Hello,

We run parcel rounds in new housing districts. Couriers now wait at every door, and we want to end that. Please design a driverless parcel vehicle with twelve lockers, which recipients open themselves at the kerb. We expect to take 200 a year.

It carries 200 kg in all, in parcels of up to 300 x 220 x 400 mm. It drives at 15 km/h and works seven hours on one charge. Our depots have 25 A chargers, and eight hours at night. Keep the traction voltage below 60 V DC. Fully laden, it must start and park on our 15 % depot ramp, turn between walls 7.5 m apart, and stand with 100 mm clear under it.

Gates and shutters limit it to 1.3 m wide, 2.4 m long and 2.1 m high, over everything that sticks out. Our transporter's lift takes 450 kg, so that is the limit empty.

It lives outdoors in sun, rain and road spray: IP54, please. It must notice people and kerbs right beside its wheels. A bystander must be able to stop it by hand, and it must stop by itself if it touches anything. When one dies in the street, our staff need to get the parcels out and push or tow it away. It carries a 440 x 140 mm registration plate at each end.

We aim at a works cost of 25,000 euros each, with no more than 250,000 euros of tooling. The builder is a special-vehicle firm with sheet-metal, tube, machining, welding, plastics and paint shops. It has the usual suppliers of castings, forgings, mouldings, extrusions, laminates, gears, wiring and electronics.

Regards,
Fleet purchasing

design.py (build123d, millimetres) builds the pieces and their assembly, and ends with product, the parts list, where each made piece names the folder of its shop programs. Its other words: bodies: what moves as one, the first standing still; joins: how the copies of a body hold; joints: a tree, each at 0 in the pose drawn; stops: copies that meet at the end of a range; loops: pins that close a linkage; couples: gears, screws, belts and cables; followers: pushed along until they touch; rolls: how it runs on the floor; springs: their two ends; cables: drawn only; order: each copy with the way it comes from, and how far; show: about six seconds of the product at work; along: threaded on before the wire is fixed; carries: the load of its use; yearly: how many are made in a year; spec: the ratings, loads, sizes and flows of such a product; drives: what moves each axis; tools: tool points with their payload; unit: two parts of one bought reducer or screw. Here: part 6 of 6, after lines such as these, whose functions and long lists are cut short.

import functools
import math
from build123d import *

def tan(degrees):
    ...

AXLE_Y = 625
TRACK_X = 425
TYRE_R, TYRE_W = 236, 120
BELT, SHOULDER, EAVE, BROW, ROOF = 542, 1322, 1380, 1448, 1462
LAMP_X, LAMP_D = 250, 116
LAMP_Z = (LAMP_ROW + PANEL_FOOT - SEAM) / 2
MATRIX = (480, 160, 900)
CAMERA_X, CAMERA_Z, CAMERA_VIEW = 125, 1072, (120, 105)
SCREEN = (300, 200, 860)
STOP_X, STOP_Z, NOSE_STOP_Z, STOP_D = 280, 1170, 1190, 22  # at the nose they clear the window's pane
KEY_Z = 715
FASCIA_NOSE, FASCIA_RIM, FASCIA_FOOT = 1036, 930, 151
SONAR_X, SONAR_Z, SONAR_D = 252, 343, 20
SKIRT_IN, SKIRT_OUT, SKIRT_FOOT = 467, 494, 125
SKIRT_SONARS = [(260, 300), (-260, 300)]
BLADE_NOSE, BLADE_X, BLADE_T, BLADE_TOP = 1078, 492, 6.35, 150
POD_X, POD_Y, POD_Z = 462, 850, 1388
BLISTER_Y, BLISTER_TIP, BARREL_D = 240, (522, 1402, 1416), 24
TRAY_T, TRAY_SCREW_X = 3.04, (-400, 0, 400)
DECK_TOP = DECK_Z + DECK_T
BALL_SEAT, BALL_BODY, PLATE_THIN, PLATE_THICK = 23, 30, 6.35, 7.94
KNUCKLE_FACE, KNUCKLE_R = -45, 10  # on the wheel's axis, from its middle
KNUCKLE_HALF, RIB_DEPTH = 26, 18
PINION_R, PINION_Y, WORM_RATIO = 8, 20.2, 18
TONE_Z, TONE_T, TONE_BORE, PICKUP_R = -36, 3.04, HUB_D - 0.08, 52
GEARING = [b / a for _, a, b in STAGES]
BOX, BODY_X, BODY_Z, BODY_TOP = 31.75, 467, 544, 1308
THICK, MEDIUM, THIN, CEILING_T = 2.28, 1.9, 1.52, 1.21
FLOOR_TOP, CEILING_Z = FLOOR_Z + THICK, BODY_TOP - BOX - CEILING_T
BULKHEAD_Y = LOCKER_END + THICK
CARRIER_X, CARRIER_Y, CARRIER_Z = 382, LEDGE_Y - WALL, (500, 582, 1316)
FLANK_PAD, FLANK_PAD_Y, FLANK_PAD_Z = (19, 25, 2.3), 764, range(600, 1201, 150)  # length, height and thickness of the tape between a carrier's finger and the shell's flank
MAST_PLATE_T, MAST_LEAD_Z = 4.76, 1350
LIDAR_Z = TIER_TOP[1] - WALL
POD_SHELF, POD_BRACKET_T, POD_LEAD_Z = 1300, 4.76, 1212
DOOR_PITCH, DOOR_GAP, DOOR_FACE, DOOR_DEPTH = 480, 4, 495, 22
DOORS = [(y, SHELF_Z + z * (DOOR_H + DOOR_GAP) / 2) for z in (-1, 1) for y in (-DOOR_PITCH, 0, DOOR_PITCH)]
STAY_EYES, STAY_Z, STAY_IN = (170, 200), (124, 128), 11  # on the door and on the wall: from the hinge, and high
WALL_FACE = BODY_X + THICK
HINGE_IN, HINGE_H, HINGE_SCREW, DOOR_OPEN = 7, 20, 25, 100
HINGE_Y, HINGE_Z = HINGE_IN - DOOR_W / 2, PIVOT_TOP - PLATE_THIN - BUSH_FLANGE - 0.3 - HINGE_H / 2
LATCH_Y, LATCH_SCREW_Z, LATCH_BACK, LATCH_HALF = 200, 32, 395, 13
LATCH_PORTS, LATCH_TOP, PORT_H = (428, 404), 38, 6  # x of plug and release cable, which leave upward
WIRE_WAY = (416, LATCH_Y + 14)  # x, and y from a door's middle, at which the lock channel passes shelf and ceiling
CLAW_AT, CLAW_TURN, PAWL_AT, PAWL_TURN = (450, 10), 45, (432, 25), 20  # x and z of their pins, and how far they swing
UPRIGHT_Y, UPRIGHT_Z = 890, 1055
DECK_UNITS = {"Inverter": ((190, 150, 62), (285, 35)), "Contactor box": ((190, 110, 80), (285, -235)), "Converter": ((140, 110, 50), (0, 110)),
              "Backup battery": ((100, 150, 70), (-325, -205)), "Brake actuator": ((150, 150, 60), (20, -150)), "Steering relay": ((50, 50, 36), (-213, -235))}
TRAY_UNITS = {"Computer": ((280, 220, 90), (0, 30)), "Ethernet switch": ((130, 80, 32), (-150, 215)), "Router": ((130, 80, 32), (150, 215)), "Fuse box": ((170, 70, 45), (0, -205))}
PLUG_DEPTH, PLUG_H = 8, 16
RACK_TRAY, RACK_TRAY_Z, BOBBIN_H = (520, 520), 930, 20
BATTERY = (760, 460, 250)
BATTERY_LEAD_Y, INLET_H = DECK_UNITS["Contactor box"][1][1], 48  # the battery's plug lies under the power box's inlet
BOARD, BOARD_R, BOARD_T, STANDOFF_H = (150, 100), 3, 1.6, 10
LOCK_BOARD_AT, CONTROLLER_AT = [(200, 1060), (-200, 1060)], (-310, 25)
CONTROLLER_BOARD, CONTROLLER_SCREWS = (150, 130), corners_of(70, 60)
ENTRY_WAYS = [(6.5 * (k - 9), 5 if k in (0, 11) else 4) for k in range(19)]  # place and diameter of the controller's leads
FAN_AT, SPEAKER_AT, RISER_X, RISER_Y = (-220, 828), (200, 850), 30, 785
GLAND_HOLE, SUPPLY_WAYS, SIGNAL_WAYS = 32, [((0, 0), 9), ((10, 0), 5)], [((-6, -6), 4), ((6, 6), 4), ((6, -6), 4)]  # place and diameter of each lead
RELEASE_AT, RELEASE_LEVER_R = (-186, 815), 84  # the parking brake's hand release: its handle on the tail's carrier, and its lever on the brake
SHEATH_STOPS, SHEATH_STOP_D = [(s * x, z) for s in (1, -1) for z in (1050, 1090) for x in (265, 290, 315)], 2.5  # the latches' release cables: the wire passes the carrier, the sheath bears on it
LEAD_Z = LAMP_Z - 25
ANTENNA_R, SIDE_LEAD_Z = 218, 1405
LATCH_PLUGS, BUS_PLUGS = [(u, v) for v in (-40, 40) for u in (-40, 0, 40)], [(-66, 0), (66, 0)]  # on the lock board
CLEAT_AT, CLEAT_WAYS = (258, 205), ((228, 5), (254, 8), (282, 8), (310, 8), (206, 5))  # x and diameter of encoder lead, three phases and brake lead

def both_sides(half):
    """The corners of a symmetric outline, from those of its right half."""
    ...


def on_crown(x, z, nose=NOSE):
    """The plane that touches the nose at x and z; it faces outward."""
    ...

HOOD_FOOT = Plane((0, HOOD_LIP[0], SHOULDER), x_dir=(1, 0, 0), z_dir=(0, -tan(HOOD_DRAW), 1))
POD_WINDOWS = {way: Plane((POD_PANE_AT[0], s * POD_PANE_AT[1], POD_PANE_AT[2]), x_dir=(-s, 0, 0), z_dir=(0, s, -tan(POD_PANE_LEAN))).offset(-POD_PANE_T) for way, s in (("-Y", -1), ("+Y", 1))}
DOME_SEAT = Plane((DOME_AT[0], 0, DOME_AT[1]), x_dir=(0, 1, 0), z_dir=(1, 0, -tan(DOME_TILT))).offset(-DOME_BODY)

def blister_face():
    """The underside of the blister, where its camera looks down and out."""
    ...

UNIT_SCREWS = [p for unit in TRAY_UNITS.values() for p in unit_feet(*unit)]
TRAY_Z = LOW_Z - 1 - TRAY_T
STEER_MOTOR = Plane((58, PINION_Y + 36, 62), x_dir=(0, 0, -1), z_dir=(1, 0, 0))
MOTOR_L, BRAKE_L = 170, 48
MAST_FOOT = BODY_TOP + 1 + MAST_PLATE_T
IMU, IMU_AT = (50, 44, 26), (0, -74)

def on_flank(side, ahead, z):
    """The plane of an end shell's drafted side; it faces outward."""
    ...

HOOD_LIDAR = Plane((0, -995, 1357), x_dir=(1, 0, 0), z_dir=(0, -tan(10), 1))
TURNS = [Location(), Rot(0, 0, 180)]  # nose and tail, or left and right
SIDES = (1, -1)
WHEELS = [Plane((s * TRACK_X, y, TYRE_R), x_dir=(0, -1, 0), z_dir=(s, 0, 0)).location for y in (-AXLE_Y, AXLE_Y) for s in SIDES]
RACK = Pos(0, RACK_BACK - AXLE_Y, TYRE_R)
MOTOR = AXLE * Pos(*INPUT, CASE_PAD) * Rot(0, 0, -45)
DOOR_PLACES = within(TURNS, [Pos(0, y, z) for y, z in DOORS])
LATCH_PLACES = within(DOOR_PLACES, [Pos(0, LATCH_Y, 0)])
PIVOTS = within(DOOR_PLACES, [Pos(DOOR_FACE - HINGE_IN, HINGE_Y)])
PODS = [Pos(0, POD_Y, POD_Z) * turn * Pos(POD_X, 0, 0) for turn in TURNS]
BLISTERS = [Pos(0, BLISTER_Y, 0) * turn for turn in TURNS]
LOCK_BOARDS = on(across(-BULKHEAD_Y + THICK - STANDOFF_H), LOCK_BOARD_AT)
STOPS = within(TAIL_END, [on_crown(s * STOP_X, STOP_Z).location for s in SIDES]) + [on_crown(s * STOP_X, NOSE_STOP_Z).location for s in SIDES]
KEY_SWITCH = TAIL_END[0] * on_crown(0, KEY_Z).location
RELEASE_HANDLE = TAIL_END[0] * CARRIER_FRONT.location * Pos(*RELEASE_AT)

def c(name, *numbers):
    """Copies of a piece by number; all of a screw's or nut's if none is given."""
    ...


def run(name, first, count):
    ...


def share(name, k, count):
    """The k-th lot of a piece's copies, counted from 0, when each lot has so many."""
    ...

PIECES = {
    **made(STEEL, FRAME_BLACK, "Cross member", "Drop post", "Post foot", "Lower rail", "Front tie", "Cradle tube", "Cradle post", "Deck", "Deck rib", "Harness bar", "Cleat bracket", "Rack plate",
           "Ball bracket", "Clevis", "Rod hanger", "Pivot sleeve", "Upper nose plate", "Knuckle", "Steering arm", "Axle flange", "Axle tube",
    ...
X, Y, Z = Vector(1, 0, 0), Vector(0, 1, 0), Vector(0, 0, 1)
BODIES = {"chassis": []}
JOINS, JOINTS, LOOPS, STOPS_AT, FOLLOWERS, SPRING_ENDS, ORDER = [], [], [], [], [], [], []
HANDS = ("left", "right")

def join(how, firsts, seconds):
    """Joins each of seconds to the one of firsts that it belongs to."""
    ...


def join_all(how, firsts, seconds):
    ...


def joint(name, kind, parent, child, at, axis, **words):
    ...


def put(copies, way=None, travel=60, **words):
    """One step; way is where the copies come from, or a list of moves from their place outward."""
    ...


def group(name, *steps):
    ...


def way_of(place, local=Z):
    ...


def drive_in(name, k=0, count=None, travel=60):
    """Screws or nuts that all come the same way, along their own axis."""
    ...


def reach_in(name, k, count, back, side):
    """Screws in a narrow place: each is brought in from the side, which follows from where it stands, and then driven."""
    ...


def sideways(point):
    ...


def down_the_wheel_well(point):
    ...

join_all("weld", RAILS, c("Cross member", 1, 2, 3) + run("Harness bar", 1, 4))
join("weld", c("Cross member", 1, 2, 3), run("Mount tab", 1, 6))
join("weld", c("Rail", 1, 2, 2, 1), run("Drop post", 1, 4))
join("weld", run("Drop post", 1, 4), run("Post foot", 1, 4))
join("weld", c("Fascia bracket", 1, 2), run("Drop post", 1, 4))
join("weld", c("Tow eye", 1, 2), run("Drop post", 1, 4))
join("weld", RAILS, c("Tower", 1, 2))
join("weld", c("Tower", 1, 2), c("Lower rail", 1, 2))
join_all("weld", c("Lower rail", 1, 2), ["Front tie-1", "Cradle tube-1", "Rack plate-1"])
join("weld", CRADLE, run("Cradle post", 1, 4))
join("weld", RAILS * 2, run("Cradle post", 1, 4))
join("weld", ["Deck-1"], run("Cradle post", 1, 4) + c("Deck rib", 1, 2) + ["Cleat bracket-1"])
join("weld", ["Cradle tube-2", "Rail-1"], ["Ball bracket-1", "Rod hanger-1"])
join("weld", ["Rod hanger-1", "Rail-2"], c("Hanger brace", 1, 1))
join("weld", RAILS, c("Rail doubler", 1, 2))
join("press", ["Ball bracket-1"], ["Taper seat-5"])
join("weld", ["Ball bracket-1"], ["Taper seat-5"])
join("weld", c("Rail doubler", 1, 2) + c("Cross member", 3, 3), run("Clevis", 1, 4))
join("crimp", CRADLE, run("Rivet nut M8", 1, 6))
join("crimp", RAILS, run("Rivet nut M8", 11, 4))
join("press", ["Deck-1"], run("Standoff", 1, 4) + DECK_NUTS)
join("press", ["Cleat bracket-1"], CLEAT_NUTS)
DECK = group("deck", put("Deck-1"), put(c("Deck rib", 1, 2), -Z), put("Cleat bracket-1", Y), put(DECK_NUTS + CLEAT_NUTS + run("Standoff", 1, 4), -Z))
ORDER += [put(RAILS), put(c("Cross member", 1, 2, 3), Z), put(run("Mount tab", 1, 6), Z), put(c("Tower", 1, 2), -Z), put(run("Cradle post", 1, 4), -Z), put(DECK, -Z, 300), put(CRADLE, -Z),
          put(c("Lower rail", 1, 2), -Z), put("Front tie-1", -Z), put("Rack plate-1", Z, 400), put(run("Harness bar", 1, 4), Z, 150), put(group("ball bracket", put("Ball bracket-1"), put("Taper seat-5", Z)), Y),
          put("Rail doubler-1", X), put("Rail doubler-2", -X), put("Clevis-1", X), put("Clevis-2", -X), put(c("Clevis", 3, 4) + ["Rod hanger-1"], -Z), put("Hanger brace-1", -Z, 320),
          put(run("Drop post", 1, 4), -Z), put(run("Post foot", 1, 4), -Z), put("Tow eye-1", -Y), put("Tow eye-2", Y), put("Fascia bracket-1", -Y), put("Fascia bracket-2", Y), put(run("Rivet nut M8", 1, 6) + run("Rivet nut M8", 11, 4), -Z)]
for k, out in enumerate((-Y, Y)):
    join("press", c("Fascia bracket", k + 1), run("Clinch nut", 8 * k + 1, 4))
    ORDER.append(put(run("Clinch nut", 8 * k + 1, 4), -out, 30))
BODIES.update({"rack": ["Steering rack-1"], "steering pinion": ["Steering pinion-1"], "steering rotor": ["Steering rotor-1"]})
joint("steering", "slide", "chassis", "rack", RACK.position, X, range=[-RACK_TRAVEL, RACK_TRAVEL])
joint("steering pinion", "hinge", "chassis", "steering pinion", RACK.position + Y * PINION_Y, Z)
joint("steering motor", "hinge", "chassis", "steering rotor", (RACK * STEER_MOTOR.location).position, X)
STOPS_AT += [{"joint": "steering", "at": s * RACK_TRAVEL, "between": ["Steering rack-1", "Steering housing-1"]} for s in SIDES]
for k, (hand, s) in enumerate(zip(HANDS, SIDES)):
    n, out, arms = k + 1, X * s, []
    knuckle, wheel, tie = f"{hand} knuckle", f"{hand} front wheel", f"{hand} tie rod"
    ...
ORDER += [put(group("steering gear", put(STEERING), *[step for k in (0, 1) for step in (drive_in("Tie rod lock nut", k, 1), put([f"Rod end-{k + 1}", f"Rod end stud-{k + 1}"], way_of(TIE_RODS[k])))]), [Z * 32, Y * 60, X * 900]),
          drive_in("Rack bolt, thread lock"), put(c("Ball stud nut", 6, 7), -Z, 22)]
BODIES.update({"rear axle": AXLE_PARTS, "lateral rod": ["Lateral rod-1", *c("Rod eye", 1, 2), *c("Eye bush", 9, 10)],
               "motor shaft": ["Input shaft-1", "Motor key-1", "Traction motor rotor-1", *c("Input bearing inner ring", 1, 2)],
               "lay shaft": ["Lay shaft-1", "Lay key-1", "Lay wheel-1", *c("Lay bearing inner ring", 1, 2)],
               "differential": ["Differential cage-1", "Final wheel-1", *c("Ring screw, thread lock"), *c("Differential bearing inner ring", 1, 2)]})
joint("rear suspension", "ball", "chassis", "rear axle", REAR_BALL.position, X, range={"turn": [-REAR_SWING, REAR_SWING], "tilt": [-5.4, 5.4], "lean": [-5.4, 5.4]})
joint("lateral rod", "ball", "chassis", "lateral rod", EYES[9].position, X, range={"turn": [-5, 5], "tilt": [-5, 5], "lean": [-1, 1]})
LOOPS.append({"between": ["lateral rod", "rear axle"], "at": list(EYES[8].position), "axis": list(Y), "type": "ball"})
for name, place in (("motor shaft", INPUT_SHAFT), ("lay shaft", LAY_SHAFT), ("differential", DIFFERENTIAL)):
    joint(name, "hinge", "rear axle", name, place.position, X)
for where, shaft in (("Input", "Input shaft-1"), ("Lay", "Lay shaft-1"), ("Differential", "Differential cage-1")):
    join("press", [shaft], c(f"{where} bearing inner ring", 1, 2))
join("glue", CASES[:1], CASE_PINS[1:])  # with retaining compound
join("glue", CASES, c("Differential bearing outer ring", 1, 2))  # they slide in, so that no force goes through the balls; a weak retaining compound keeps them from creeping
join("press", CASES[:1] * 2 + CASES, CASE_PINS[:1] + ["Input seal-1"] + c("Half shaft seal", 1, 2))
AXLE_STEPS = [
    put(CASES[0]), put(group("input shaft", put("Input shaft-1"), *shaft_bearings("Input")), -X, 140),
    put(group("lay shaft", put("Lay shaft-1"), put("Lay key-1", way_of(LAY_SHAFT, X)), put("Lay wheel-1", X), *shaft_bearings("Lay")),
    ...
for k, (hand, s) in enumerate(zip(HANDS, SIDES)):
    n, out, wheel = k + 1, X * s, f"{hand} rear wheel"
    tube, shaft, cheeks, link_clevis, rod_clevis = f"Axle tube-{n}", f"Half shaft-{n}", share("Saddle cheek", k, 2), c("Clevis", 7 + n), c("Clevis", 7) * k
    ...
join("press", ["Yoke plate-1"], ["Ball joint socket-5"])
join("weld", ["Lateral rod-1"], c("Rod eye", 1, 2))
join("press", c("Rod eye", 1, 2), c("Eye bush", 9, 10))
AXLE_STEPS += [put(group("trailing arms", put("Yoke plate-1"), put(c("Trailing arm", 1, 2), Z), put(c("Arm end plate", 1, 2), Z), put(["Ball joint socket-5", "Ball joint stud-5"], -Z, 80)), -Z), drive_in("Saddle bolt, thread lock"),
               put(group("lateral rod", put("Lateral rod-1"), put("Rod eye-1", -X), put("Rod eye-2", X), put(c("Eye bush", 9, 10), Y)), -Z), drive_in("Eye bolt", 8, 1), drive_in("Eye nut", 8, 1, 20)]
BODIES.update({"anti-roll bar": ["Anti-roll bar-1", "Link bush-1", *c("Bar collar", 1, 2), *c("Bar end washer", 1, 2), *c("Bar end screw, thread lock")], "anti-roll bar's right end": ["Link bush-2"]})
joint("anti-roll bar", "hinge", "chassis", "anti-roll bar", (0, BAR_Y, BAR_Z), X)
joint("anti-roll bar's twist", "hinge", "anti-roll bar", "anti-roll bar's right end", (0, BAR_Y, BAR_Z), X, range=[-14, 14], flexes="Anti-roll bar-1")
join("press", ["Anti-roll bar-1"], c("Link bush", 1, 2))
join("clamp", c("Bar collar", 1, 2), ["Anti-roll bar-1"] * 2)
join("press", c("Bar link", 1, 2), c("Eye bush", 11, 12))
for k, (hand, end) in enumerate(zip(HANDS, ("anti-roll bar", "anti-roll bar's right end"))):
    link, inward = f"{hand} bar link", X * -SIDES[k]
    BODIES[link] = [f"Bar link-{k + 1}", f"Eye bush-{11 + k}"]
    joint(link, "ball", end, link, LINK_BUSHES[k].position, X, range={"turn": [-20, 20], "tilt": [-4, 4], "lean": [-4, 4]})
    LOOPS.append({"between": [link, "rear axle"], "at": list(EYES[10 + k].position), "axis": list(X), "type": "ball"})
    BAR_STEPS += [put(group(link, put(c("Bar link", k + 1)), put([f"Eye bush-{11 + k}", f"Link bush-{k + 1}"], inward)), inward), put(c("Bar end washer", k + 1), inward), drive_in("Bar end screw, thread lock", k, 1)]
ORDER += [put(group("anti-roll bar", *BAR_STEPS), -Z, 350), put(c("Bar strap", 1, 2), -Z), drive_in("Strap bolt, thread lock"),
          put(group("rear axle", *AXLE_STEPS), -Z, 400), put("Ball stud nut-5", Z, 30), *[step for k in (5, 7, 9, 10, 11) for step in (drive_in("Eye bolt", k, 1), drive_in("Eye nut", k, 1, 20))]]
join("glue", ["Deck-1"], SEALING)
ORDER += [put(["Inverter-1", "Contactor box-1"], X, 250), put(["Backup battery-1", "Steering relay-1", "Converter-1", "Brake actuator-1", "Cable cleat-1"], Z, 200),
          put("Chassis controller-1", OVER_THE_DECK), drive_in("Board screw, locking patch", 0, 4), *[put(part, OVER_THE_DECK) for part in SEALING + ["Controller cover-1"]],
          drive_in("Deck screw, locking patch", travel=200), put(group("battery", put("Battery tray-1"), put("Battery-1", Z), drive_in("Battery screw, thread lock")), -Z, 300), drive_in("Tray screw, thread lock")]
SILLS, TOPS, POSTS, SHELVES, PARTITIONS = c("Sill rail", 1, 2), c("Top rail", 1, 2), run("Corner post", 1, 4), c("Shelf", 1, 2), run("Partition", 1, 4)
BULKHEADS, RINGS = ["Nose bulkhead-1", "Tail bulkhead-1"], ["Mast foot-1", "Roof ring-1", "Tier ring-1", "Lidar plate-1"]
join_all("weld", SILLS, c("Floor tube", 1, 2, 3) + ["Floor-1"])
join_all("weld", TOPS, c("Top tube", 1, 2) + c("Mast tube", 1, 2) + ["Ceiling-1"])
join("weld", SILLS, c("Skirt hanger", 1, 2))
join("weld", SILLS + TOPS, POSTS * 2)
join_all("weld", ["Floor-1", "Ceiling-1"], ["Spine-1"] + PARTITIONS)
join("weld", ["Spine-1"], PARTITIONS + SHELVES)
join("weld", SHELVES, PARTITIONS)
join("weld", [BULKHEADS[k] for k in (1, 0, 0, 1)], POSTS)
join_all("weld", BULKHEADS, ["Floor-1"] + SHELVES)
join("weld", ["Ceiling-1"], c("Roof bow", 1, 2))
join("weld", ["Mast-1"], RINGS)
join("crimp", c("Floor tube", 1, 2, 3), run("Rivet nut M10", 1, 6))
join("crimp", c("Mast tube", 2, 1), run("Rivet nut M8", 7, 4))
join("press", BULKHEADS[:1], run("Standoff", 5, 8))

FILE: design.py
LOCKERS = group("lockers", put(SILLS), put(c("Floor tube", 1, 2, 3), Z), put(c("Skirt hanger", 1, 2), -Z), put("Floor-1", Z), put("Spine-1", Z), put(PARTITIONS, Z), put(SHELVES[0], X, 500), put(SHELVES[1], -X, 500),
                put(POSTS[:2], X), put(POSTS[2:], -X), put("Ceiling-1", Z), put(TOPS, Z), put(c("Top tube", 1, 2) + c("Mast tube", 1, 2), Z), put(BULKHEADS[0], -Y), put(BULKHEADS[1], Y), put(c("Roof bow", 1, 2), Z),
                put(run("Rivet nut M10", 1, 6), -Z), put(run("Rivet nut M8", 7, 4), Z), put(run("Standoff", 5, 8), Y, 30), put("Intake trap-1", -Z), drive_in("Intake screw"))
GLANDS, TRAY_NUTS = ["Supply gland-1", "Signal gland-1"], run("Tray nut", 1, len(UNIT_SCREWS))
join("press", ["Electronics tray-1"], TRAY_NUTS)
join("press", ["Floor-1"], GLANDS)
join("press", ["Ceiling-1"], run("Cable bush 20", 1, 6))  # every grommet snaps in with a second lip, which isn't drawn
join("press", ["Mast-1"], ["Cable bush 25-1"])
join("glue", ["Floor-1"], c("Bay seal", 1, 2))
ORDER += [put(run("Body mount", 1, 6), Z), put(LOCKERS, Z), put(GLANDS, Z, 100), put(run("Cable bush 20", 1, 6), Z),
          put(c("Bay seal", 1, 2), Z), put("Floor hatch-1", [Z * 10, X * 500]), *reach_in("Floor hatch screw", 0, 4, 20, sideways),
          *[put(run(part, 1, 6), -Z, 30) for part in ("Mount sleeve", "Rebound cushion", "Mount washer")], *reach_in("Mount bolt, thread lock", 0, 2, 105, sideways), *[drive_in("Mount bolt, thread lock", k, 2, 48) for k in (1, 2)],
          put(c("Lock board", 1, 2), -Y), drive_in("Board screw, locking patch", 1, 4), drive_in("Board screw, locking patch", 2, 4),
          put(["Fan-1", "Speaker-1"], Z), drive_in("Fan screw"), drive_in("Speaker screw"), put(run("Rubber bobbin", 1, 4), Y), *reach_in("Bobbin screw, locking patch", 0, 4, 50, sideways), put(group("electronics tray", put("Electronics tray-1"), put(TRAY_NUTS, -Y)), Y), drive_in("Bobbin screw, locking patch", 1, 4),
          put([f"{name}-1" for name in TRAY_UNITS], Y), drive_in("Unit screw, locking patch"),
          put(group("mast", put("Mast-1"), put(RINGS[0], -Z), put(RINGS[1], Z, 400), put(RINGS[2], Z, 150), put(RINGS[3], Z), put("Cable bush 25-1", Y, 200), put("Inertial unit-1", -Y), drive_in("Inertial unit screw, locking patch", travel=20),
                    put(["Top lidar-1", "Lidar rotor-1"], Z), *reach_in("Top lidar screw, locking patch", 0, 3, 15, lambda p: Vector(p.X, p.Y) * 4)), Z), *reach_in("Mast bolt, thread lock", 0, 4, 25, sideways)]

# End modules
for k, (end, out) in enumerate((("Nose", -Y), ("Tail", Y))):
    n, carrier, shell, main = k + 1, f"Carrier-{k + 1}", f"{end} shell-1", f"{end} panel-1"
    middle, lamp, display = ("Centre panel-1", "Head lamp", "LED matrix-1") if k == 0 else ("Socket panel-1", "Tail lamp", "Pickup screen-1")
    lamp_panels, nuts, hatch_nuts = share("Lamp panel", k, 2), run("Clinch nut", 8 * k + 5, 4), run("Clinch nut", 17, 4) * k
    corner_bosses, lamp_bosses = (run("Hatch boss", 1, 4), c("Short boss", 7, 8)) if k else (c("Short boss", 1, 2, 4, 5), c("Short boss", 3, 6))
    brackets = c("Lidar bracket", n) + c("Pod bracket", 1, 2) * k
    join("weld", [carrier], brackets)
    bushes = run("Cable bush 16", 5 * k + 1, 5 + k)
    join("press", [carrier], nuts + hatch_nuts + bushes + c("Cable bush 20", 7, 8) * k)
    join("glue", [main], corner_bosses + c("Panel seal", n))
    join("glue", lamp_panels * 2, lamp_bosses + share("Middle boss", k, 2))
    join("glue", [middle], share("Long boss", k, 2))
    join("glue", [shell, shell, f"Hood-{n}"], [f"Hood seal-{n}", f"Hood-{n}", f"Hood window-{n}"])
    reflectors = share("Pillar reflector", k, 2) + share("Upright reflector", k, 2)
    join("glue", [shell], reflectors + c("Seam seal", n))
    flank_pads = [share("Flank pad", 2 * k + j, len(FLANK_PAD_Z)) for j in (0, 1)]
    join_all("glue", [carrier, shell], sum(flank_pads, []))
    buttons = [step for j in (2 - 2 * k, 3 - 2 * k) for step in (put(c("Stop button", j + 1), way_of(STOPS[j])), put(c("Stop button ring", j + 1), -way_of(STOPS[j])))]
    if k == 0:
        join("glue", [main, "Window mask-1"], ["Window mask-1", "Nose window-1"])
        join("glue", ["Window mask-1"], c("Visor", 1, 2))
        glazing = [put("Window mask-1", -out), put("Nose window-1", -out), put(c("Visor", 1, 2), out), *buttons]
    else:
        join("glue", [main], ["Tail window-1"])
        glazing = [put("Tail window-1", -out), *buttons,
                   put("Key switch-1", out), put("Key switch ring-1", -out)]
    panels = [group(f"{end} panel", put(main), *glazing, put(corner_bosses + c("Panel seal", n), -out)), group(f"{end} centre panel", put(middle), put(share("Long boss", k, 2), -out))]
    panels += [group(f"{end} lamp panel {j + 1}", put(lamp_panels[j]), put([lamp_bosses[j], f"Middle boss-{2 * k + j + 1}"], -out)) for j in (0, 1)]
    steps = [put(carrier), put(brackets[0], Z), *([put([brackets[1], "Cable bush 20-7"], X), put([brackets[2], "Cable bush 20-8"], -X)] if k else []), put(nuts, out, 20), put(bushes + hatch_nuts, -out, 220), put(c("Hood lidar", n), Z, 80), drive_in("Hood lidar screw, locking patch", k, 2, 20),
             put(share("Glare hood", k, 2), out), put(share("Camera", k, 2), out), drive_in("Camera screw, locking patch", k, 4), put(display, out), drive_in("Display screw, locking patch", k, 4),
             *[put([f"{lamp}-{j}", f"{lamp} lens-{j}"], out) for j in (1, 2)], drive_in("Lamp screw, locking patch", k, 6), *([put("Charge socket-1", out), drive_in("Socket screw, locking patch"), put("Release handle-1", out), drive_in("Release handle nut, thread lock")] if k else []),
             *[put(pads, way_of(TURNS[k], X * s)) for pads, s in zip(flank_pads, SIDES)],
             put(shell, out, 320), put(c("Seam seal", n), Z), drive_in("Ledge screw", k, 6, 100), *[put(part, out, 120) for part in panels], put(run("Panel screw", 10 * k + 1, 10 - 4 * k), -out), *([put(run("Hatch lock", 1, 4), out)] if k else []),
             put(c("Hood seal", n), out), put(c("Hood", n), way_of(TURNS[k] * HOOD_FOOT.location), 200), put(c("Hood window", n), out), put(reflectors[:2], out), *[put(reflectors[2 + j], way_of(TURNS[k] * on_flank(s, UPRIGHT_Y, UPRIGHT_Z).location)) for j, s in enumerate(SIDES)]]
    for j in range(2 * k):
        join("glue", c("Pod cup", j + 1), share("Pod window", j, 2))
        panes = [put(pane, way_of(PODS[j] * seat.location)) for pane, seat in zip(share("Pod window", j, 2), POD_WINDOWS.values())]
        pod = group(f"{HANDS[j]} pod", put(c("Pod stalk", j + 1)), put(c("Pod cup", j + 1), Z), *panes, put(c("Pod frame", j + 1), Z, 150), drive_in("Pod screw, locking patch", j, 3, 25),
                    put(c("Pod lidar", j + 1), way_of(PODS[j] * DOME_SEAT.location)), drive_in("Pod lidar screw, locking patch", j, 3), put(c("Pod cap", j + 1), Z, 90), drive_in("Pod cap screw, locking patch", j, 2))
        steps += [put(pod, Z, 130), drive_in("Stalk lock nut, thread lock", j, 1, 25)]
    ORDER += [put(group(f"{end} module", *steps), out, 320), *reach_in("Module screw, thread lock", k, 4, 50, sideways)]

# Side walls with their doors
DOOR_NAMES = [f"{hand} door {j + 1}" for hand in HANDS for j in range(len(DOORS))]
for k, (hand, s) in enumerate(zip(HANDS, SIDES)):
    out, wall, leaves = X * s, f"Side wall-{k + 1}", []
    trims = c("Sill", k + 1) + c("Header", k + 1)
    join("weld", [wall], trims)
    join("glue", [wall], share("Door seal", k, 6) + share("Hinge plate", k, 12) + [SHELVES[k], TOPS[k], SILLS[k]])
    join("glue", trims[:1], share("Sill reflector", k, 6))
    join("glue", trims[1:], share("Header reflector", k, 3))
    for n in range(6 * k + 1, 6 * k + 7):
        name, hinges, blocks, bushes = DOOR_NAMES[n - 1], *(share(part, n - 1, 2) for part in ("Door hinge", "Pivot block", "Hinge bush"))
        latch, claw, bonded = name.replace("door", "latch"), name.replace("door", "claw"), c("Striker pad", n) + c("Stay angle", n)
        BODIES[name] = [f"Door-{n}", f"Striker-{n}", *bonded, *blocks, *bushes, *share("Striker screw, thread lock", n - 1, 2)]
        BODIES[latch], BODIES[claw] = c("Latch pawl", n), c("Latch claw", n)
        join("weld", c("Door", n), blocks)
        join("press", blocks, bushes)
        join("glue", c("Door", n), bonded)  # with structural adhesive, which doesn't mark the door's face
        for part, (x, z), turn in ((latch, PAWL_AT, PAWL_TURN), (claw, CLAW_AT, CLAW_TURN)):
            joint(part, "hinge", "chassis", part, (LATCH_PLACES[n - 1] * Pos(x, 0, z)).position, Y * -s, range=[0, turn], **({"after": {latch: PAWL_TURN}} if part == claw else {}))
        joint(name, "hinge", "chassis", name, PIVOTS[n - 1].position, -Z, range=[0, DOOR_OPEN], after={latch: PAWL_TURN}, holds_by=[f"Latch claw-{n}", f"Striker-{n}"])
        FOLLOWERS.append({"joint": claw, "between": [f"Latch claw-{n}", f"Striker-{n}"], "toward": 1})
        STOPS_AT.append({"joint": claw, "at": CLAW_TURN, "between": [f"Latch claw-{n}", f"Latch case-{n}"]})
        STOPS_AT.append({"joint": name, "at": DOOR_OPEN, "between": [f"Door-{n}", hinges[0]]})  # the stay rope comes taut just before, and takes the load
        leaf = group(name, put(c("Door", n)), put(blocks + bonded, -out), put(c("Striker", n), -out), drive_in("Striker screw, thread lock", n - 1, 2),
                     *[put(parts[j], [Z * -8 * SIDES[j], -out * 40]) for parts in (bushes, hinges) for j in (0, 1)])
        leaves.append(put(leaf, out, aside={f"Latch claw-{n}": [0, 0, 5.5]}))  # the claw stands open
    latches = [put([f"Latch {part}-{n}" for part in ("case", "claw", "pawl")], -out, 100) for n in range(6 * k + 1, 6 * k + 7)]
    side = group(f"{hand} side wall", put(wall), put(trims, out), put(share("Door seal", k, 6), out), put(share("Hinge plate", k, 12), -out), *latches, drive_in("Latch screw, thread lock", k, 12),
                 put(share("Lock channel", k, 6), -out, 100), drive_in("Channel screw, pin hexagon, thread lock", k, 12), *leaves, drive_in("Hinge screw, thread lock", k, 24))
    ORDER += [put(side, out, 150), drive_in("Wall screw", k, 9), put(share("Sill reflector", k, 6) + share("Header reflector", k, 3), out)]

# Roof, turret, fascias, skirts and wheels
# The roof lies in beads of elastic adhesive, which also shut out the rain; they are drawn without thickness
join("glue", ["Roof-1"], c("Header", 1, 2) + c("Roof bow", 1, 2) + ["Roof ring-1"] + c("Blister", 1, 2) + c("Satellite antenna", 1, 2) + c("Cellular antenna", 1, 2))
join("glue", c("Blister", 1, 2), c("Side camera", 1, 2))
BODIES["lidar rotor"] = ["Lidar rotor-1"]
joint("lidar rotor", "hinge", "chassis", "lidar rotor", (0, 0, LIDAR_Z), Z)
ORDER += [put("Roof-1", Z, 520), drive_in("Roof screw"), put(c("Satellite antenna", 1, 2) + c("Cellular antenna", 1, 2), Z),
          *[put(group(f"{HANDS[k]} blister", put(c("Blister", k + 1)), put(c("Side camera", k + 1), way_of(BLISTERS[k] * blister_face().location))), Z) for k in (0, 1)],
          put("Lower turret tier-1", Z, 450), drive_in("Turret screw", 0, 4), put("Upper turret tier-1", Z, 200), drive_in("Turret screw", 1, 4), put("Cap spacer-1", Z), put("Lidar cap-1", Z), drive_in("Cap screw, locking patch")]
for k, (end, out) in enumerate((("nose", -Y), ("tail", Y))):
    n = k + 1
    join("glue", c("Fascia", n), share("Fascia boss", k, 2))
    join("snap", c("Fascia", n), share("Fascia sonar", k, 2))
    join("glue", c("Bumper blade", n), c("Safety edge", n))
    sonars = [put(c("Fascia sonar", 2 * k + j + 1), way_of(TURNS[k] * on_crown(s * SONAR_X, 0, FASCIA_NOSE).location)) for j, s in enumerate(SIDES)]
    ORDER += [put(group(f"{end} fascia", put(c("Fascia", n)), put(share("Fascia boss", k, 2), -out), *sonars), out, 150), drive_in("Fascia screw", k, 2, 25), put(c("Fleet tag", n), out), put(c("Number plate", n), out),
              drive_in("Plate screw, locking patch", k, 4), put(group(f"{end} bumper", put(c("Bumper blade", n)), put(c("Safety edge", n), out, 170)), -Z), drive_in("Blade screw, thread lock", k, 4)]
for k, s in enumerate(SIDES):
    join("snap", c("Side skirt", k + 1), share("Side sonar", k, 2))
    join("glue", share("Arch panel", k, 2), share("Arch boss", k, 4))
    arches = [group(f"arch panel {j + 1}", put(c("Arch panel", j + 1)), put(share("Arch boss", j, 2), X * -s)) for j in (2 * k, 2 * k + 1)]
    ORDER += [*[put(part, X * s) for part in arches + c("Side skirt", k + 1)], drive_in("Skirt screw", k, 8), *reach_in("Arch foot screw", k, 4, 70, down_the_wheel_well), put(share("Side sonar", k, 2), X * s)]
for k in range(4):
    ORDER += [put([f"Rim-{k + 1}", f"Tyre-{k + 1}"], way_of(WHEELS[k]), 150), put(share("Wheel nut", k, 4), way_of(WHEELS[k]))]


# Cables and hoses
# Each is tied to the frame or its harness bars, and ends in a keyed plug; ties and loose plug halves aren't drawn
# Each lead to an end module has a service loop of about 400, so that it is plugged in before the module closes its bay

CABLES = []
POWER, SUPPLY, SIGNAL, DATA, HOSE = "#e07818 rubber", "#b01818 rubber", "black rubber", "#2858b0 rubber", "#4a4a4e rubber"


def cable(d, finish, *path):
    """Straight runs between points, with bends of 3.3 diameters. After a body's name the next point is the crown of a free bow: its whole length, from the point before
    to the point after, is the slack for the joint's range. From there on the cable is fast to that body."""
    points, body, free = [], "chassis", False
    for item in path:
        if isinstance(item, str):
            body, free = item, True
        else:
            points.append((None if free else body, Vector(item)))
            free = False
    ways = [(b - a).normalized() for (_, a), (_, b) in zip(points, points[1:])]
    through = [[points[0][0], points[0][1], ways[0]]]
    for (body, point), before, after in zip(points[1:], ways, ways[1:]):
        lead = 3.3 * d * tan(before.get_angle(after) / 2)
        if body:
            through += [[body, point - before * lead, before]] + [[body, point + after * lead, after]] * (lead > 0.1)
        else:
            through.append([through[-1][0], point, (before + after).normalized()])
    through.append([*points[-1], ways[-1]])
    CABLES.append({"d": d, "finish": finish, "through": [[body, list(point), list(way)] for body, point, way in through]})


LOW, HIGH, BAY, LOFT = DECK_TOP + PLUG_H, 470, BULKHEAD_Y + BOBBIN_H + THICK + PLUG_H, MAST_LEAD_Z  # the levels at which the cables run


def plug(unit, end, x):
    """A plug of a unit on the deck, at its front (-1) or back (1)."""
    size, (_, y) = DECK_UNITS[unit]
    return x, y + end * (size[1] / 2 + PLUG_DEPTH), LOW


def socket(unit, end, x):
    """A plug of a unit on the electronics tray, below (-1) or above (1)."""
    size, (_, v) = TRAY_UNITS[unit]
    return x, BAY, RACK_TRAY_Z + v + end * (size[1] / 2 + PLUG_DEPTH)


def from_controller(way, x):
    """From the chassis controller's plugs, through one way of the cable entry, and across to x."""
    y = CONTROLLER_AT[1] + ENTRY_WAYS[way][0]
    return [(CONTROLLER_AT[0] + CONTROLLER_BOARD[1] / 2, y, LOW), (x, y, LOW)]


def service_loop(x0, x1, y, z0, z1):
    """It hangs in a bay, from x0 and z0 down and up again to x1 and z1."""
    foot = min(z0, z1) - 190
    return [(x0, y, z0), (x0, y, foot), (x1, y, foot), (x1, y, z1)]


def on_motor(radius, z, below=0):
    return (MOTOR * Pos(-radius, -below, z)).position


def down_the_riser(u, v, x):
    """From the tail bay through the floor, and forward between the rails at x."""
    return [(u - RISER_X, RISER_Y + v, 630), (u - RISER_X, RISER_Y + v, HIGH), (x, 700, HIGH), (x, 330, HIGH), (x, 240, LOW)]


# The battery's leads rise straight to the power box, behind the side skirt and away from the wheels
BATTERY_PLUG = (BATTERY[0] / 2 + 30, TRAY_Z + TRAY_T + BATTERY[2] - 50)
INLET = (DECK_UNITS["Contactor box"][1][0] + DECK_UNITS["Contactor box"][0][0] / 2 + PLUG_DEPTH, DECK_TOP + INLET_H)
for k, (d, finish) in enumerate(((5, SIGNAL), (9, POWER), (9, POWER))):
    y, lane, on_to = BATTERY_LEAD_Y + 22 * (k - 1), BATTERY_PLUG[0] + 34, 284 + 28 * k
    cable(d, finish, *[(x, y, z) for x, z in (BATTERY_PLUG, (lane, BATTERY_PLUG[1]), (lane, INLET[1]), INLET)])
    cable(d, finish, plug("Contactor box", 1, on_to), (on_to, -128, LOW), (on_to - 34, -92, LOW), plug("Inverter", -1, on_to - 34))


def to_the_axle(x, aside, rise):
    """From the cleat, in a free bow."""
    return [(x, CLEAT_AT[1] + 40, LOW), "rear axle", (x + aside, 325, LOW + rise)]


# The motor's leads hang in a drip loop below the rail, and rise into the underside of the terminal box
for (x, d), finish, z in zip(CLEAT_WAYS, (SIGNAL, POWER, POWER, POWER), (90, 105, 120, 135)):
    cable(d, finish, plug("Inverter", 1, x), *to_the_axle(x, -30, -105), on_motor(77, z, 55), on_motor(77, z, 30))
x, d = CLEAT_WAYS[-1]
cable(d, SUPPLY, *from_controller(11, 180), (180, 130, LOW), (x, 170, LOW), *to_the_axle(x, 25, 50), on_motor(125, MOTOR_L + 20), on_motor(58, MOTOR_L + 20))
cable(7, POWER, plug("Contactor box", 1, 250), (250, -114, LOW), (140, -114, LOW), (140, -45, LOW), (35, -45, LOW), plug("Converter", -1, 35))
cable(10, POWER, (0, CARRIER_Y, LAMP_Z - 15), (0, 895, LAMP_Z - 15), (330, 895, LAMP_Z - 15), (330, 825, 545), (112, 825, 545), (112, 825, HIGH), (112, 20, HIGH), (112, -100, LOW), (226, -100, LOW), plug("Contactor box", 1, 226))
cable(9, SUPPLY, plug("Converter", 1, RISER_X), (RISER_X, 240, LOW), (RISER_X, 330, HIGH), (RISER_X, RISER_Y, HIGH), (RISER_X, RISER_Y, 630), socket("Fuse box", -1, RISER_X))
HANDLE, x = (RELEASE_HANDLE * Pos(0, 0, -40)).position, RISER_X + SUPPLY_WAYS[1][0][0]
cable(5, HOSE, HANDLE, HANDLE - Y * 30, HANDLE - Y * 60 - Z * 60, (x, RISER_Y, 625), (x, RISER_Y, 480), (x, 720, 440), "rear axle", (50, 605, 375), *[(MOTOR * Pos(0, RELEASE_LEVER_R, z)).position for z in (70, MOTOR_L - 20, MOTOR_L + 21)])
cable(7, SUPPLY, plug("Converter", -1, -35), (-35, -45, LOW), (-120, -45, LOW), (-175, -90, LOW), (-325, -90, LOW), plug("Backup battery", 1, -325))
cable(7, SUPPLY, plug("Backup battery", -1, -305), (-305, -345, LOW), (-25, -345, LOW), plug("Brake actuator", -1, -25))
STEERING_PLUG = (RACK * STEER_MOTOR.location * Pos(-50, 0, 95)).position
cable(7, SUPPLY, plug("Backup battery", 1, -298), (-298, -98, LOW), (-222, -98, LOW), plug("Steering relay", 1, -222))
cable(7, SUPPLY, plug("Steering relay", -1, -213), (-213, -357, LOW), (STEERING_PLUG.X, -357, LOW), (STEERING_PLUG.X, STEERING_PLUG.Y, LOW), STEERING_PLUG)
cable(4, SIGNAL, plug("Brake actuator", -1, 0), (0, RACK.position.Y + PINION_Y, LOW), RACK.position + Vector(0, PINION_Y, 104))
cable(5, SUPPLY, *from_controller(0, -170), (-170, -80, LOW), (-350, -80, LOW), plug("Backup battery", 1, -350))
cable(4, SIGNAL, *from_controller(1, -163), (-163, -120, LOW), (-202, -155, LOW), plug("Steering relay", 1, -202))
cable(4, SIGNAL, *from_controller(6, 0), plug("Brake actuator", 1, 0))
cable(4, SIGNAL, *from_controller(8, 168), (168, -126, LOW), (268, -126, LOW), plug("Contactor box", 1, 268))
cable(4, SIGNAL, *from_controller(9, 174), (174, -88, LOW), (226, -88, LOW), plug("Inverter", -1, 226))
cable(4, DATA, socket("Computer", -1, -95), (-95, BAY, 660), *down_the_riser(-6, -6, -92), *from_controller(12, -92)[::-1])


def to_the_knuckle(hand, s, lane):
    """From a tie under the rail, in a free bow ahead of the wishbones."""
    return [(s * 180, lane, LOW), (s * 180, lane, 385), f"{hand} knuckle", (s * 196, lane - 60, 240)]


# Wheels: a speed sensor's lead and a brake hose each. The hose ends in a bent fitting; the lead is clipped beside its bow, and tied on along knuckle or axle
HOSE_AHEAD, LEAD_BESIDE = 114, 10  # the caliper's port, from its axle; the lead, from the hose
CYLINDER = [(DECK_UNITS["Brake actuator"][1][0] + 36, DECK_UNITS["Brake actuator"][1][1] + y, DECK_TOP + 44) for y in (-80, 70)]
for k, (hand, s) in enumerate(zip(HANDS, SIDES)):
    inner, port = TRACK_X + KNUCKLE_FACE - PLATE_THICK - 20, TRACK_X + KNUCKLE_FACE - 8
    y, lane = PICKUP_R - AXLE_Y, LEAD_BESIDE - AXLE_Y - HOSE_AHEAD
    cable(4, SIGNAL, *from_controller((7, 2)[k], s * 124), (s * 124, lane, LOW), *to_the_knuckle(hand, s, lane),
          *[(s * u, v, TYRE_R) for u, v in ((324, lane - 22), (351, lane + 30), (351, -AXLE_Y - KNUCKLE_HALF), (335, -AXLE_Y), (335, y), (inner, y))])
    y = PICKUP_R + AXLE_Y
    start = from_controller((10, 17)[k], s * 124) + [(s * 124, 222, LOW - 18), (s * 325, 222, LOW - 18)]
    cable(4, SIGNAL, *start, (s * 325, 222, 355), "rear axle", (s * 327, 310, 226), (s * 328, AXLE_Y - HOSE_AHEAD - 40, TYRE_R), (s * 328, 530, TYRE_R), (s * 334, 580, 300), (s * 334, y, 300), (s * 334, y, TYRE_R), (s * inner, y, TYRE_R))
    (x, y, z), lane = CYLINDER[0], -AXLE_Y - HOSE_AHEAD
    cable(5, HOSE, (x + 8 * s, y, z), (x + 8 * s, y - 140, z), (x + 8 * s, lane + 60, LOW), (x + 8 * s, lane, LOW), *to_the_knuckle(hand, s, lane), (s * 332, lane - 20, TYRE_R), (s * 352, lane, TYRE_R), (s * port, lane, TYRE_R))
    (x, y, z), lane = CYLINDER[1], AXLE_Y - HOSE_AHEAD
    cable(5, HOSE, (x + 8 * s, y, z), (x + 8 * s, y + 50, z), (x + 8 * s, y + 100, 455), (x + 8 * s, 215, 455), (x + 8 * s, 215, 385), (s * 335, 240, 385), (s * 335, 240, 355), "rear axle", (s * 337, 320, 230), (s * 338, lane - 40, TYRE_R), (s * 338, lane, TYRE_R), (s * port, lane, TYRE_R))

# Nose and tail: safety edge, lamps and sonars
for k, s in enumerate((-1, 1)):
    def lead(way, x):
        return from_controller(way, x) + ([(x, s * 870, LOW)] if s < 0 else [(x, 240, LOW), (x, 330, HIGH), (x, 870, HIGH)])
    edge, sonar = BLADE_TOP - BLADE_T - 6, (on_crown(SONAR_X, SONAR_Z, FASCIA_NOSE).offset(-24)).origin
    y = -s * sonar.Y
    lanes = (-98, -104, -110) if s < 0 else (-106, -112, -118)
    cable(4, SIGNAL, *lead((5, 14)[k], lanes[0]), (-60, s * 935, LOW), (-60, s * 935, edge), (-60, s * (BLADE_NOSE - 6), edge))
    cable(4, SUPPLY, *lead((4, 15)[k], lanes[1]), (lanes[1], s * 875, LEAD_Z - 20), (80, s * 875, LEAD_Z - 20), (80, s * 913, LEAD_Z), (-LAMP_X - 3, s * 913, LEAD_Z), (-LAMP_X - 3, s * CARRIER_Y, LEAD_Z))
    cable(4, SUPPLY, (3 - LAMP_X, s * CARRIER_Y, LEAD_Z), (3 - LAMP_X, s * 920, LEAD_Z), (-150, s * 920, LEAD_Z - 14), (LAMP_X, s * 920, LEAD_Z - 14), (LAMP_X, s * 932, LEAD_Z), (LAMP_X, s * CARRIER_Y, LEAD_Z))
    cable(4, SIGNAL, *lead((3, 16)[k], lanes[2]), (lanes[2], s * 895, SONAR_Z), (-sonar.X - 3, s * 895, SONAR_Z), (-sonar.X - 3, y, SONAR_Z))
    cable(4, SIGNAL, (3 - sonar.X, y, SONAR_Z), (3 - sonar.X, s * 905, SONAR_Z), (sonar.X, s * 905, SONAR_Z), (sonar.X, y, SONAR_Z))
SIDE, (SONAR_Y, SIDE_Z) = SKIRT_OUT - 24, SKIRT_SONARS[0]
cable(4, SIGNAL, *from_controller(18, -172), (-172, 150, LOW), (-440, 150, LOW), (-440, SONAR_Y, LOW), (-440, SONAR_Y, SIDE_Z + 3), (-SIDE, SONAR_Y, SIDE_Z + 3))
cable(4, SIGNAL, (-SIDE, SONAR_Y, SIDE_Z - 3), (-450, SONAR_Y, SIDE_Z - 3), (-450, -SONAR_Y, SIDE_Z - 3), (-SIDE, -SONAR_Y, SIDE_Z - 3))
cable(4, SIGNAL, (-SIDE, -SONAR_Y, SIDE_Z + 3), (-440, -SONAR_Y, SIDE_Z + 3), *[(x, y, SIDE_Z + 3) for x, y in both_sides([(-440, -296), (-230, -296), (-180, -340)])], (440, -SONAR_Y, SIDE_Z + 3), (SIDE, -SONAR_Y, SIDE_Z + 3))
cable(4, SIGNAL, (SIDE, -SONAR_Y, SIDE_Z - 3), (450, -SONAR_Y, SIDE_Z - 3), (450, SONAR_Y, SIDE_Z - 3), (SIDE, SONAR_Y, SIDE_Z - 3))
BUTTON = (STOPS[1] * Pos(0, 0, -44)).position
cable(4, SIGNAL, BUTTON + X * 3, *service_loop(BUTTON.X + 3, BUTTON.X - 37, 915, STOP_Z, STOP_Z - 20), (BUTTON.X - 77, 915, STOP_Z - 20), (BUTTON.X - 77, 915, 680),
      *down_the_riser(6, 6, -99), *from_controller(13, -99)[::-1])
cable(4, SIGNAL, BUTTON - X * 3, (BUTTON.X - 3, 925, STOP_Z), (3 - BUTTON.X, 925, STOP_Z), (3 - BUTTON.X, BUTTON.Y, STOP_Z))
# The circuit runs on through the loft to the nose's buttons
cable(4, SIGNAL, (-BUTTON.X - 3, BUTTON.Y, STOP_Z), *service_loop(-BUTTON.X - 3, -210, 910, STOP_Z, LOFT), (-170, 620, LOFT), (-170, -830, LOFT),
      *service_loop(-230, -BUTTON.X - 3, -900, LOFT, NOSE_STOP_Z), (-BUTTON.X - 3, -BUTTON.Y, NOSE_STOP_Z))
cable(4, SIGNAL, (3 - BUTTON.X, -BUTTON.Y, NOSE_STOP_Z), (3 - BUTTON.X, -925, NOSE_STOP_Z), (BUTTON.X, -925, NOSE_STOP_Z), (BUTTON.X, -BUTTON.Y, NOSE_STOP_Z))
KEY = (KEY_SWITCH * Pos(0, 0, -44)).position
cable(4, SIGNAL, KEY, (0, 925, KEY_Z), (-240, 925, KEY_Z), (-240, 925, 665), (-20, 860, 665), *down_the_riser(6, -6, -RISER_X), plug("Converter", 1, -RISER_X))

# Tail bay
cable(6, SUPPLY, socket("Fuse box", 1, 0), socket("Computer", -1, 0))
for unit, s in (("Ethernet switch", 1), ("Router", -1)):
    cable(4, SUPPLY, socket("Fuse box", 1, 40 * s), (40 * s, BAY, 826), (175 * s, BAY - 5, 826), (175 * s, BAY, 1050), socket(unit, -1, 175 * s))
    cable(5, DATA, socket("Computer", 1, 68 * s), (68 * s, BAY, 1225), (110 * s, BAY, 1225), socket(unit, 1, 110 * s))
cable(4, SUPPLY, socket("Fuse box", -1, -55), (-55, BAY, 650), (-90, 820, 650), (-90, 820, FLOOR_TOP + 12), (FAN_AT[0] + 60, 820, FLOOR_TOP + 12))
cable(4, SIGNAL, socket("Computer", -1, 95), (95, BAY, 690), (*SPEAKER_AT, 690), (*SPEAKER_AT, FLOOR_TOP + 44))
cable(5, DATA, socket("Computer", -1, 20), (20, BAY, 820), *service_loop(150, 110, 900, 820, SCREEN[2]), (0, 900, SCREEN[2]), (0, CARRIER_Y + 28, SCREEN[2]))
for s in SIDES:
    cable(4, DATA, socket("Computer", 1, 88 * s), (88 * s, BAY, 1096), *service_loop(88 * s, CAMERA_X * s, 885, 1096, CAMERA_Z), (CAMERA_X * s, CARRIER_Y + 2, CAMERA_Z))
    cable(5, DATA, socket("Ethernet switch", 1, 185 + 5 * s), (185 + 5 * s, BAY, 1240), (185 + 5 * s, POD_Y, 1240), *service_loop(285 * s, 325 * s, POD_Y, 1240, POD_LEAD_Z), (POD_X * s, POD_Y, POD_LEAD_Z),
          (POD_X * s, POD_Y, POD_Z + 40), *[(PODS[s < 0] * DOME_SEAT.offset(-back).location).position for back in (75, 14)])


def into_the_loft(start, x, lift=0):
    """Up out of the tail bay and forward through the rear roof bow."""
    return [start, (start[0], BAY, LOFT + lift), (x, 620, LOFT + lift)]


HOOD_PLUG = (HOOD_LIDAR.location * Pos(0, 42, 35)).position
cable(5, DATA, socket("Ethernet switch", 1, 125), (125, BAY, 1260), *service_loop(40, 0, 880, 1260, HOOD_PLUG.Z + 14), (0, -HOOD_PLUG.Y, HOOD_PLUG.Z))
cable(5, DATA, *into_the_loft(socket("Ethernet switch", 1, 165), 165), (165, -800, LOFT), *service_loop(40, 0, -870, LOFT, HOOD_PLUG.Z + 14), HOOD_PLUG)
cable(5, DATA, *into_the_loft(socket("Ethernet switch", 1, 145), 145), (145, 200, LOFT), (0, 120, LOFT), (0, 0, LOFT), (0, 0, LIDAR_Z))
for s in SIDES:
    cable(4, DATA, *into_the_loft(socket("Computer", 1, 54 * s), 180 * s, 12), (180 * s, BLISTER_Y, LOFT + 12), (300 * s, BLISTER_Y, SIDE_LEAD_Z), (466 * s, BLISTER_Y, SIDE_LEAD_Z))
    cable(4, DATA, *into_the_loft(socket("Computer", 1, 42 * s), 160 * s, 20), *service_loop(160 * s, CAMERA_X * s, -860, LOFT + 20, CAMERA_Z), (CAMERA_X * s, -CARRIER_Y - 2, CAMERA_Z))
cable(4, DATA, *into_the_loft(socket("Computer", 1, 10), 10), (10, 400, LOFT), (0, ANTENNA_R, LOFT), (0, ANTENNA_R, ROOF))

cable(4, DATA, *into_the_loft(socket("Computer", 1, -10), -10), (-10, 400, LOFT), (-70, 100, LOFT), (-70, -ANTENNA_R, LOFT), (0, -ANTENNA_R, LOFT), (0, -ANTENNA_R, ROOF))
for s, x in zip(SIDES, (-140, -170)):
    cable(5, DATA, *into_the_loft(socket("Router", 1, x), x, -20), (x, 420, LOFT - 20), (ANTENNA_R * s, 160, LOFT - 20), (ANTENNA_R * s, 0, LOFT - 20), (ANTENNA_R * s, 0, ROOF))
cable(4, SIGNAL, *into_the_loft(socket("Computer", 1, 20), 20), (20, 400, LOFT), (60, 100, LOFT), (60, -150, LOFT), (0, -150, MAST_FOOT + PLUG_H), (0, IMU_AT[1] - IMU[1] / 2 - PLUG_DEPTH, MAST_FOOT + PLUG_H))
cable(5, DATA, *into_the_loft(socket("Computer", 1, -30), -150), (-150, -820, LOFT), *service_loop(-40, 0, -890, LOFT, MATRIX[2]), (0, -CARRIER_Y - 16, MATRIX[2]))


# Lock boards and latches
def on_lock_board(k, at, height=BOARD_T):
    return (LOCK_BOARDS[k] * Pos(*at, height)).position


cable(6, SUPPLY, socket("Fuse box", 1, -52), (-52, BAY, 819), (-100, BAY + 40, 819), (-225, BAY + 40, 819), (-225, BAY + 40, LOFT), (-185, 620, LOFT - 10), (-185, -815, LOFT - 10), on_lock_board(1, BUS_PLUGS[0], 60), on_lock_board(1, BUS_PLUGS[0]))
cable(4, DATA, *into_the_loft(socket("Computer", 1, 30), 180, -12), (180, -815, LOFT - 12), on_lock_board(0, BUS_PLUGS[1], 60), on_lock_board(0, BUS_PLUGS[1]))
cable(6, SUPPLY, on_lock_board(1, BUS_PLUGS[1]), on_lock_board(1, BUS_PLUGS[1], 40), on_lock_board(0, BUS_PLUGS[0], 40), on_lock_board(0, BUS_PLUGS[0]))


def up_the_channel(n, port, lane, z):
    """From a latch's plug (0) or release port (1), up inside the lock channels and through the ceiling, to a lane in the loft."""
    row, place = n % 6 // 3, LATCH_PLACES[n]
    start, (x, y, _) = (place * Pos(LATCH_PORTS[port], 0, LATCH_TOP + PORT_H)).position, (place * Pos(WIRE_WAY[0] + 3 - 6 * port, WIRE_WAY[1] - LATCH_Y + 2.5 - 5 * row)).position
    return [start, start + Z * 25, (x, y, start.Z + 90), (x, y, z), (lane, y, z)]


for n in range(len(LATCH_PLACES)):
    k, j, s, (stop_x, stop_z) = n // 6, n % 3, SIDES[n // 6], SHEATH_STOPS[n]
    x, z, bend = s * (340 + 5 * (n % 6)), BODY_TOP + 14, on_lock_board(k, LATCH_PLUGS[n % 6], 30 + 8 * j)
    cable(4, SIGNAL, *up_the_channel(n, 0, x, z), (x, bend.Y, z), (x, bend.Y, 1200), bend, on_lock_board(k, LATCH_PLUGS[n % 6]))
    # A sheathed release cable trips the pawl without power; its sheath ends on the tail's carrier, and its pull ring, which isn't drawn, hangs behind the hatch
    cable(3, HOSE, *up_the_channel(n, 1, x, z + 6), (x, 800, z + 6), (x, 800, stop_z + 60), (stop_x, 890, stop_z), (stop_x, CARRIER_Y - THICK, stop_z))

# Door stays: coated stainless rope of 2, 290 between the eyes; its slack loop and the swaged ball behind each eye aren't drawn
for name, place in zip(DOOR_NAMES, DOOR_PLACES):
    eyes = Pos(DOOR_FACE - THIN - STAY_IN, HINGE_Y + STAY_EYES[0], STAY_Z[0] - THICK), Pos(WALL_FACE, HINGE_Y + STAY_EYES[1], STAY_Z[1])
    CABLES.append({"d": 2, "finish": "stainless", "through": [[body, list((place * eye).position), list(way_of(place, way))] for body, eye, way in zip((name, "chassis"), eyes, (-Z, -X))]})


WHEEL_SPEED = math.degrees(15 / 3.6 / (TYRE_R / 1000))  # 15 km/h
MOTOR_PARTS = ["Traction motor stator-1", "Traction motor rotor-1"]

product = {
    "name": "Autonomous delivery vehicle",
    "yearly": 200,
    "pieces": PIECES,
    "bodies": BODIES,
    "joins": JOINS,
    "joints": JOINTS,
    "stops": STOPS_AT,
    "loops": LOOPS,
    "followers": FOLLOWERS,
    "couples": [
        {"follows": "differential", "drive": "left rear wheel", "ratio": 1, "between": ["Differential cage-1", "Side gear-1"], "unit": True},
        {"follows": "right rear wheel", "drive": "differential", "ratio": 1, "between": ["Side gear-2", "Differential cage-1"], "unit": True},
        {"follows": "lay shaft", "drive": "differential", "ratio": -GEARING[1], "between": ["Lay shaft-1", "Final wheel-1"]},
        {"follows": "motor shaft", "drive": "lay shaft", "ratio": -GEARING[0], "between": ["Input shaft-1", "Lay wheel-1"]},
        {"follows": "steering pinion", "drive": "steering", "ratio": math.degrees(1 / PINION_R), "between": ["Steering pinion-1", "Steering rack-1"], "unit": True},
        {"follows": "steering motor", "drive": "steering pinion", "ratio": WORM_RATIO, "between": ["Steering rotor-1", "Steering pinion-1"], "unit": True},
    ],
    "drives": [
        {"joint": "left rear wheel", "by": MOTOR_PARTS, "rated": 105, "peak": 320, "speed": WHEEL_SPEED, "brake": True},
        {"joint": "steering", "by": ["Steering motor-1", "Steering rotor-1"], "rated": 1400, "peak": 2600, "speed": 55},
        {"joint": "lidar rotor", "by": ["Top lidar-1", "Lidar rotor-1"], "rated": 0.02, "peak": 0.05, "speed": 3600},
        # Each solenoid pulls with 8 N, and 15 N at its peak, on the pawl's tail
        *[{"joint": name.replace("door", "latch"), "by": [f"Latch case-{n + 1}", f"Latch pawl-{n + 1}"], "rated": 0.24, "peak": 0.45, "speed": 200} for n, name in enumerate(DOOR_NAMES)],
    ],
    "rolls": {"along": [0, -1, 0], "wheels": [[f"{hand} {end} wheel", f"Tyre-{2 * j + k + 1}"] for j, end in enumerate(("front", "rear")) for k, hand in enumerate(HANDS)], "driven_by": "left rear wheel"},
    "springs": SPRING_ENDS,
    # 51.2 V, 100 A peak: battery, power box (fuse 100 A, service switch, precharge, contactor), inverter, three motor phases, each 16 mm2. The charge socket (25 A) and the converter (13 A) hang on the power box, each on its own fuse.
    # 13.8 V, 43 A: converter to the fuse box, which feeds computer (10 A), switch, router, fan and lock boards (2.8 A for 0.2 s a latch, one at a time, fused at 5 A); the switch feeds the five lidars, the computer cameras, displays and speaker.
    # 12.8 V, 45 A peak: backup pack, charged by the converter, to steering motor (20 A, through the steering relay), brake actuator (15 A) and chassis controller (7 A with lamps and parking brake, fused at 10 A).
    # The key switch turns the converter and the backup pack's outlets on. The fan blows filtered air into the bays, and it leaves over the carriers and down inside the pillars.
    # Traction motor and its encoder: inverter. Steering motor and its encoder: the rack's own driver. Calipers: four hoses from the brake actuator. Latches and door switches: lock boards.
    # Chassis controller: wheel speed sensors; eight sonars, each polled by its address on a LIN bus; head, tail and brake lights and left and right indicators, each on its own switch and core of the lamp leads.
    # CAN: computer, chassis controller, inverter, power box and battery; chassis controller, brake actuator and rack; computer, lock boards and inertial unit.
    # Stop circuit: two channels of opposite polarity run through all four stop buttons and both safety edges, and each holds a force-guided relay; the processor reads both back, and allows no restart if they disagree.
    # Their contacts in series feed the parking brake's coil, the contactor's coil, the steering relay, the inverter's enable input and the brake actuator's input. So a stop cuts traction and steering and applies both brakes, by wire alone.
    # Backing off: a relay bridges one safety edge at a time, never the stop buttons, while the vehicle creeps away from what that edge touched; the processor reads both bridges back before it drives on.
    # Towing: with the key off the brake actuator lets go, the handle behind the tail hatch frees the parking brake while a hand holds it out, and a tow eye lies behind each number plate.
    # Radio: the router has two leads to the cellular antennas under the plastic turret.
    "cables": CABLES,
    "order": ORDER,
    "tools": [{"on": "Floor-1", "at": [0, 0, FLOOR_TOP], "payload_kg": 200}],
    "carries": [{"on": ["Floor-1"], "newtons": 1000}, {"on": SHELVES, "newtons": 1000}],
    "show": [
        {"light": True, "seconds": 0.3},
        {"move": {"steering": -42, "lidar rotor": 360}, "seconds": 0.6},
        {"move": {"steering": 42, "lidar rotor": 900}, "seconds": 0.9},
        {"move": {"steering": 0, "lidar rotor": 1260}, "seconds": 0.5},
        {"move": {"left rear wheel": 200, "lidar rotor": 2160}, "seconds": 1.6},
        {"move": {"left latch 5": PAWL_TURN, "left latch 1": PAWL_TURN}, "seconds": 0.3},
        {"move": {"left door 5": 95, "left door 1": 95, "lidar rotor": 2880}, "seconds": 1.2},
        {"move": {"left door 5": 0, "left door 1": 0, "lidar rotor": 3420}, "seconds": 0.9},
        {"move": {"left latch 5": 0, "left latch 1": 0}, "seconds": 0.2},
    ],
    "spec": {"size": [1174, 2182, 1908], "grams": 350000, "volts": 51.2, "watts": 900, "run_hours": 7, "ip": 54, "use": "vehicle, outdoor"},  # the mass is an estimate
}
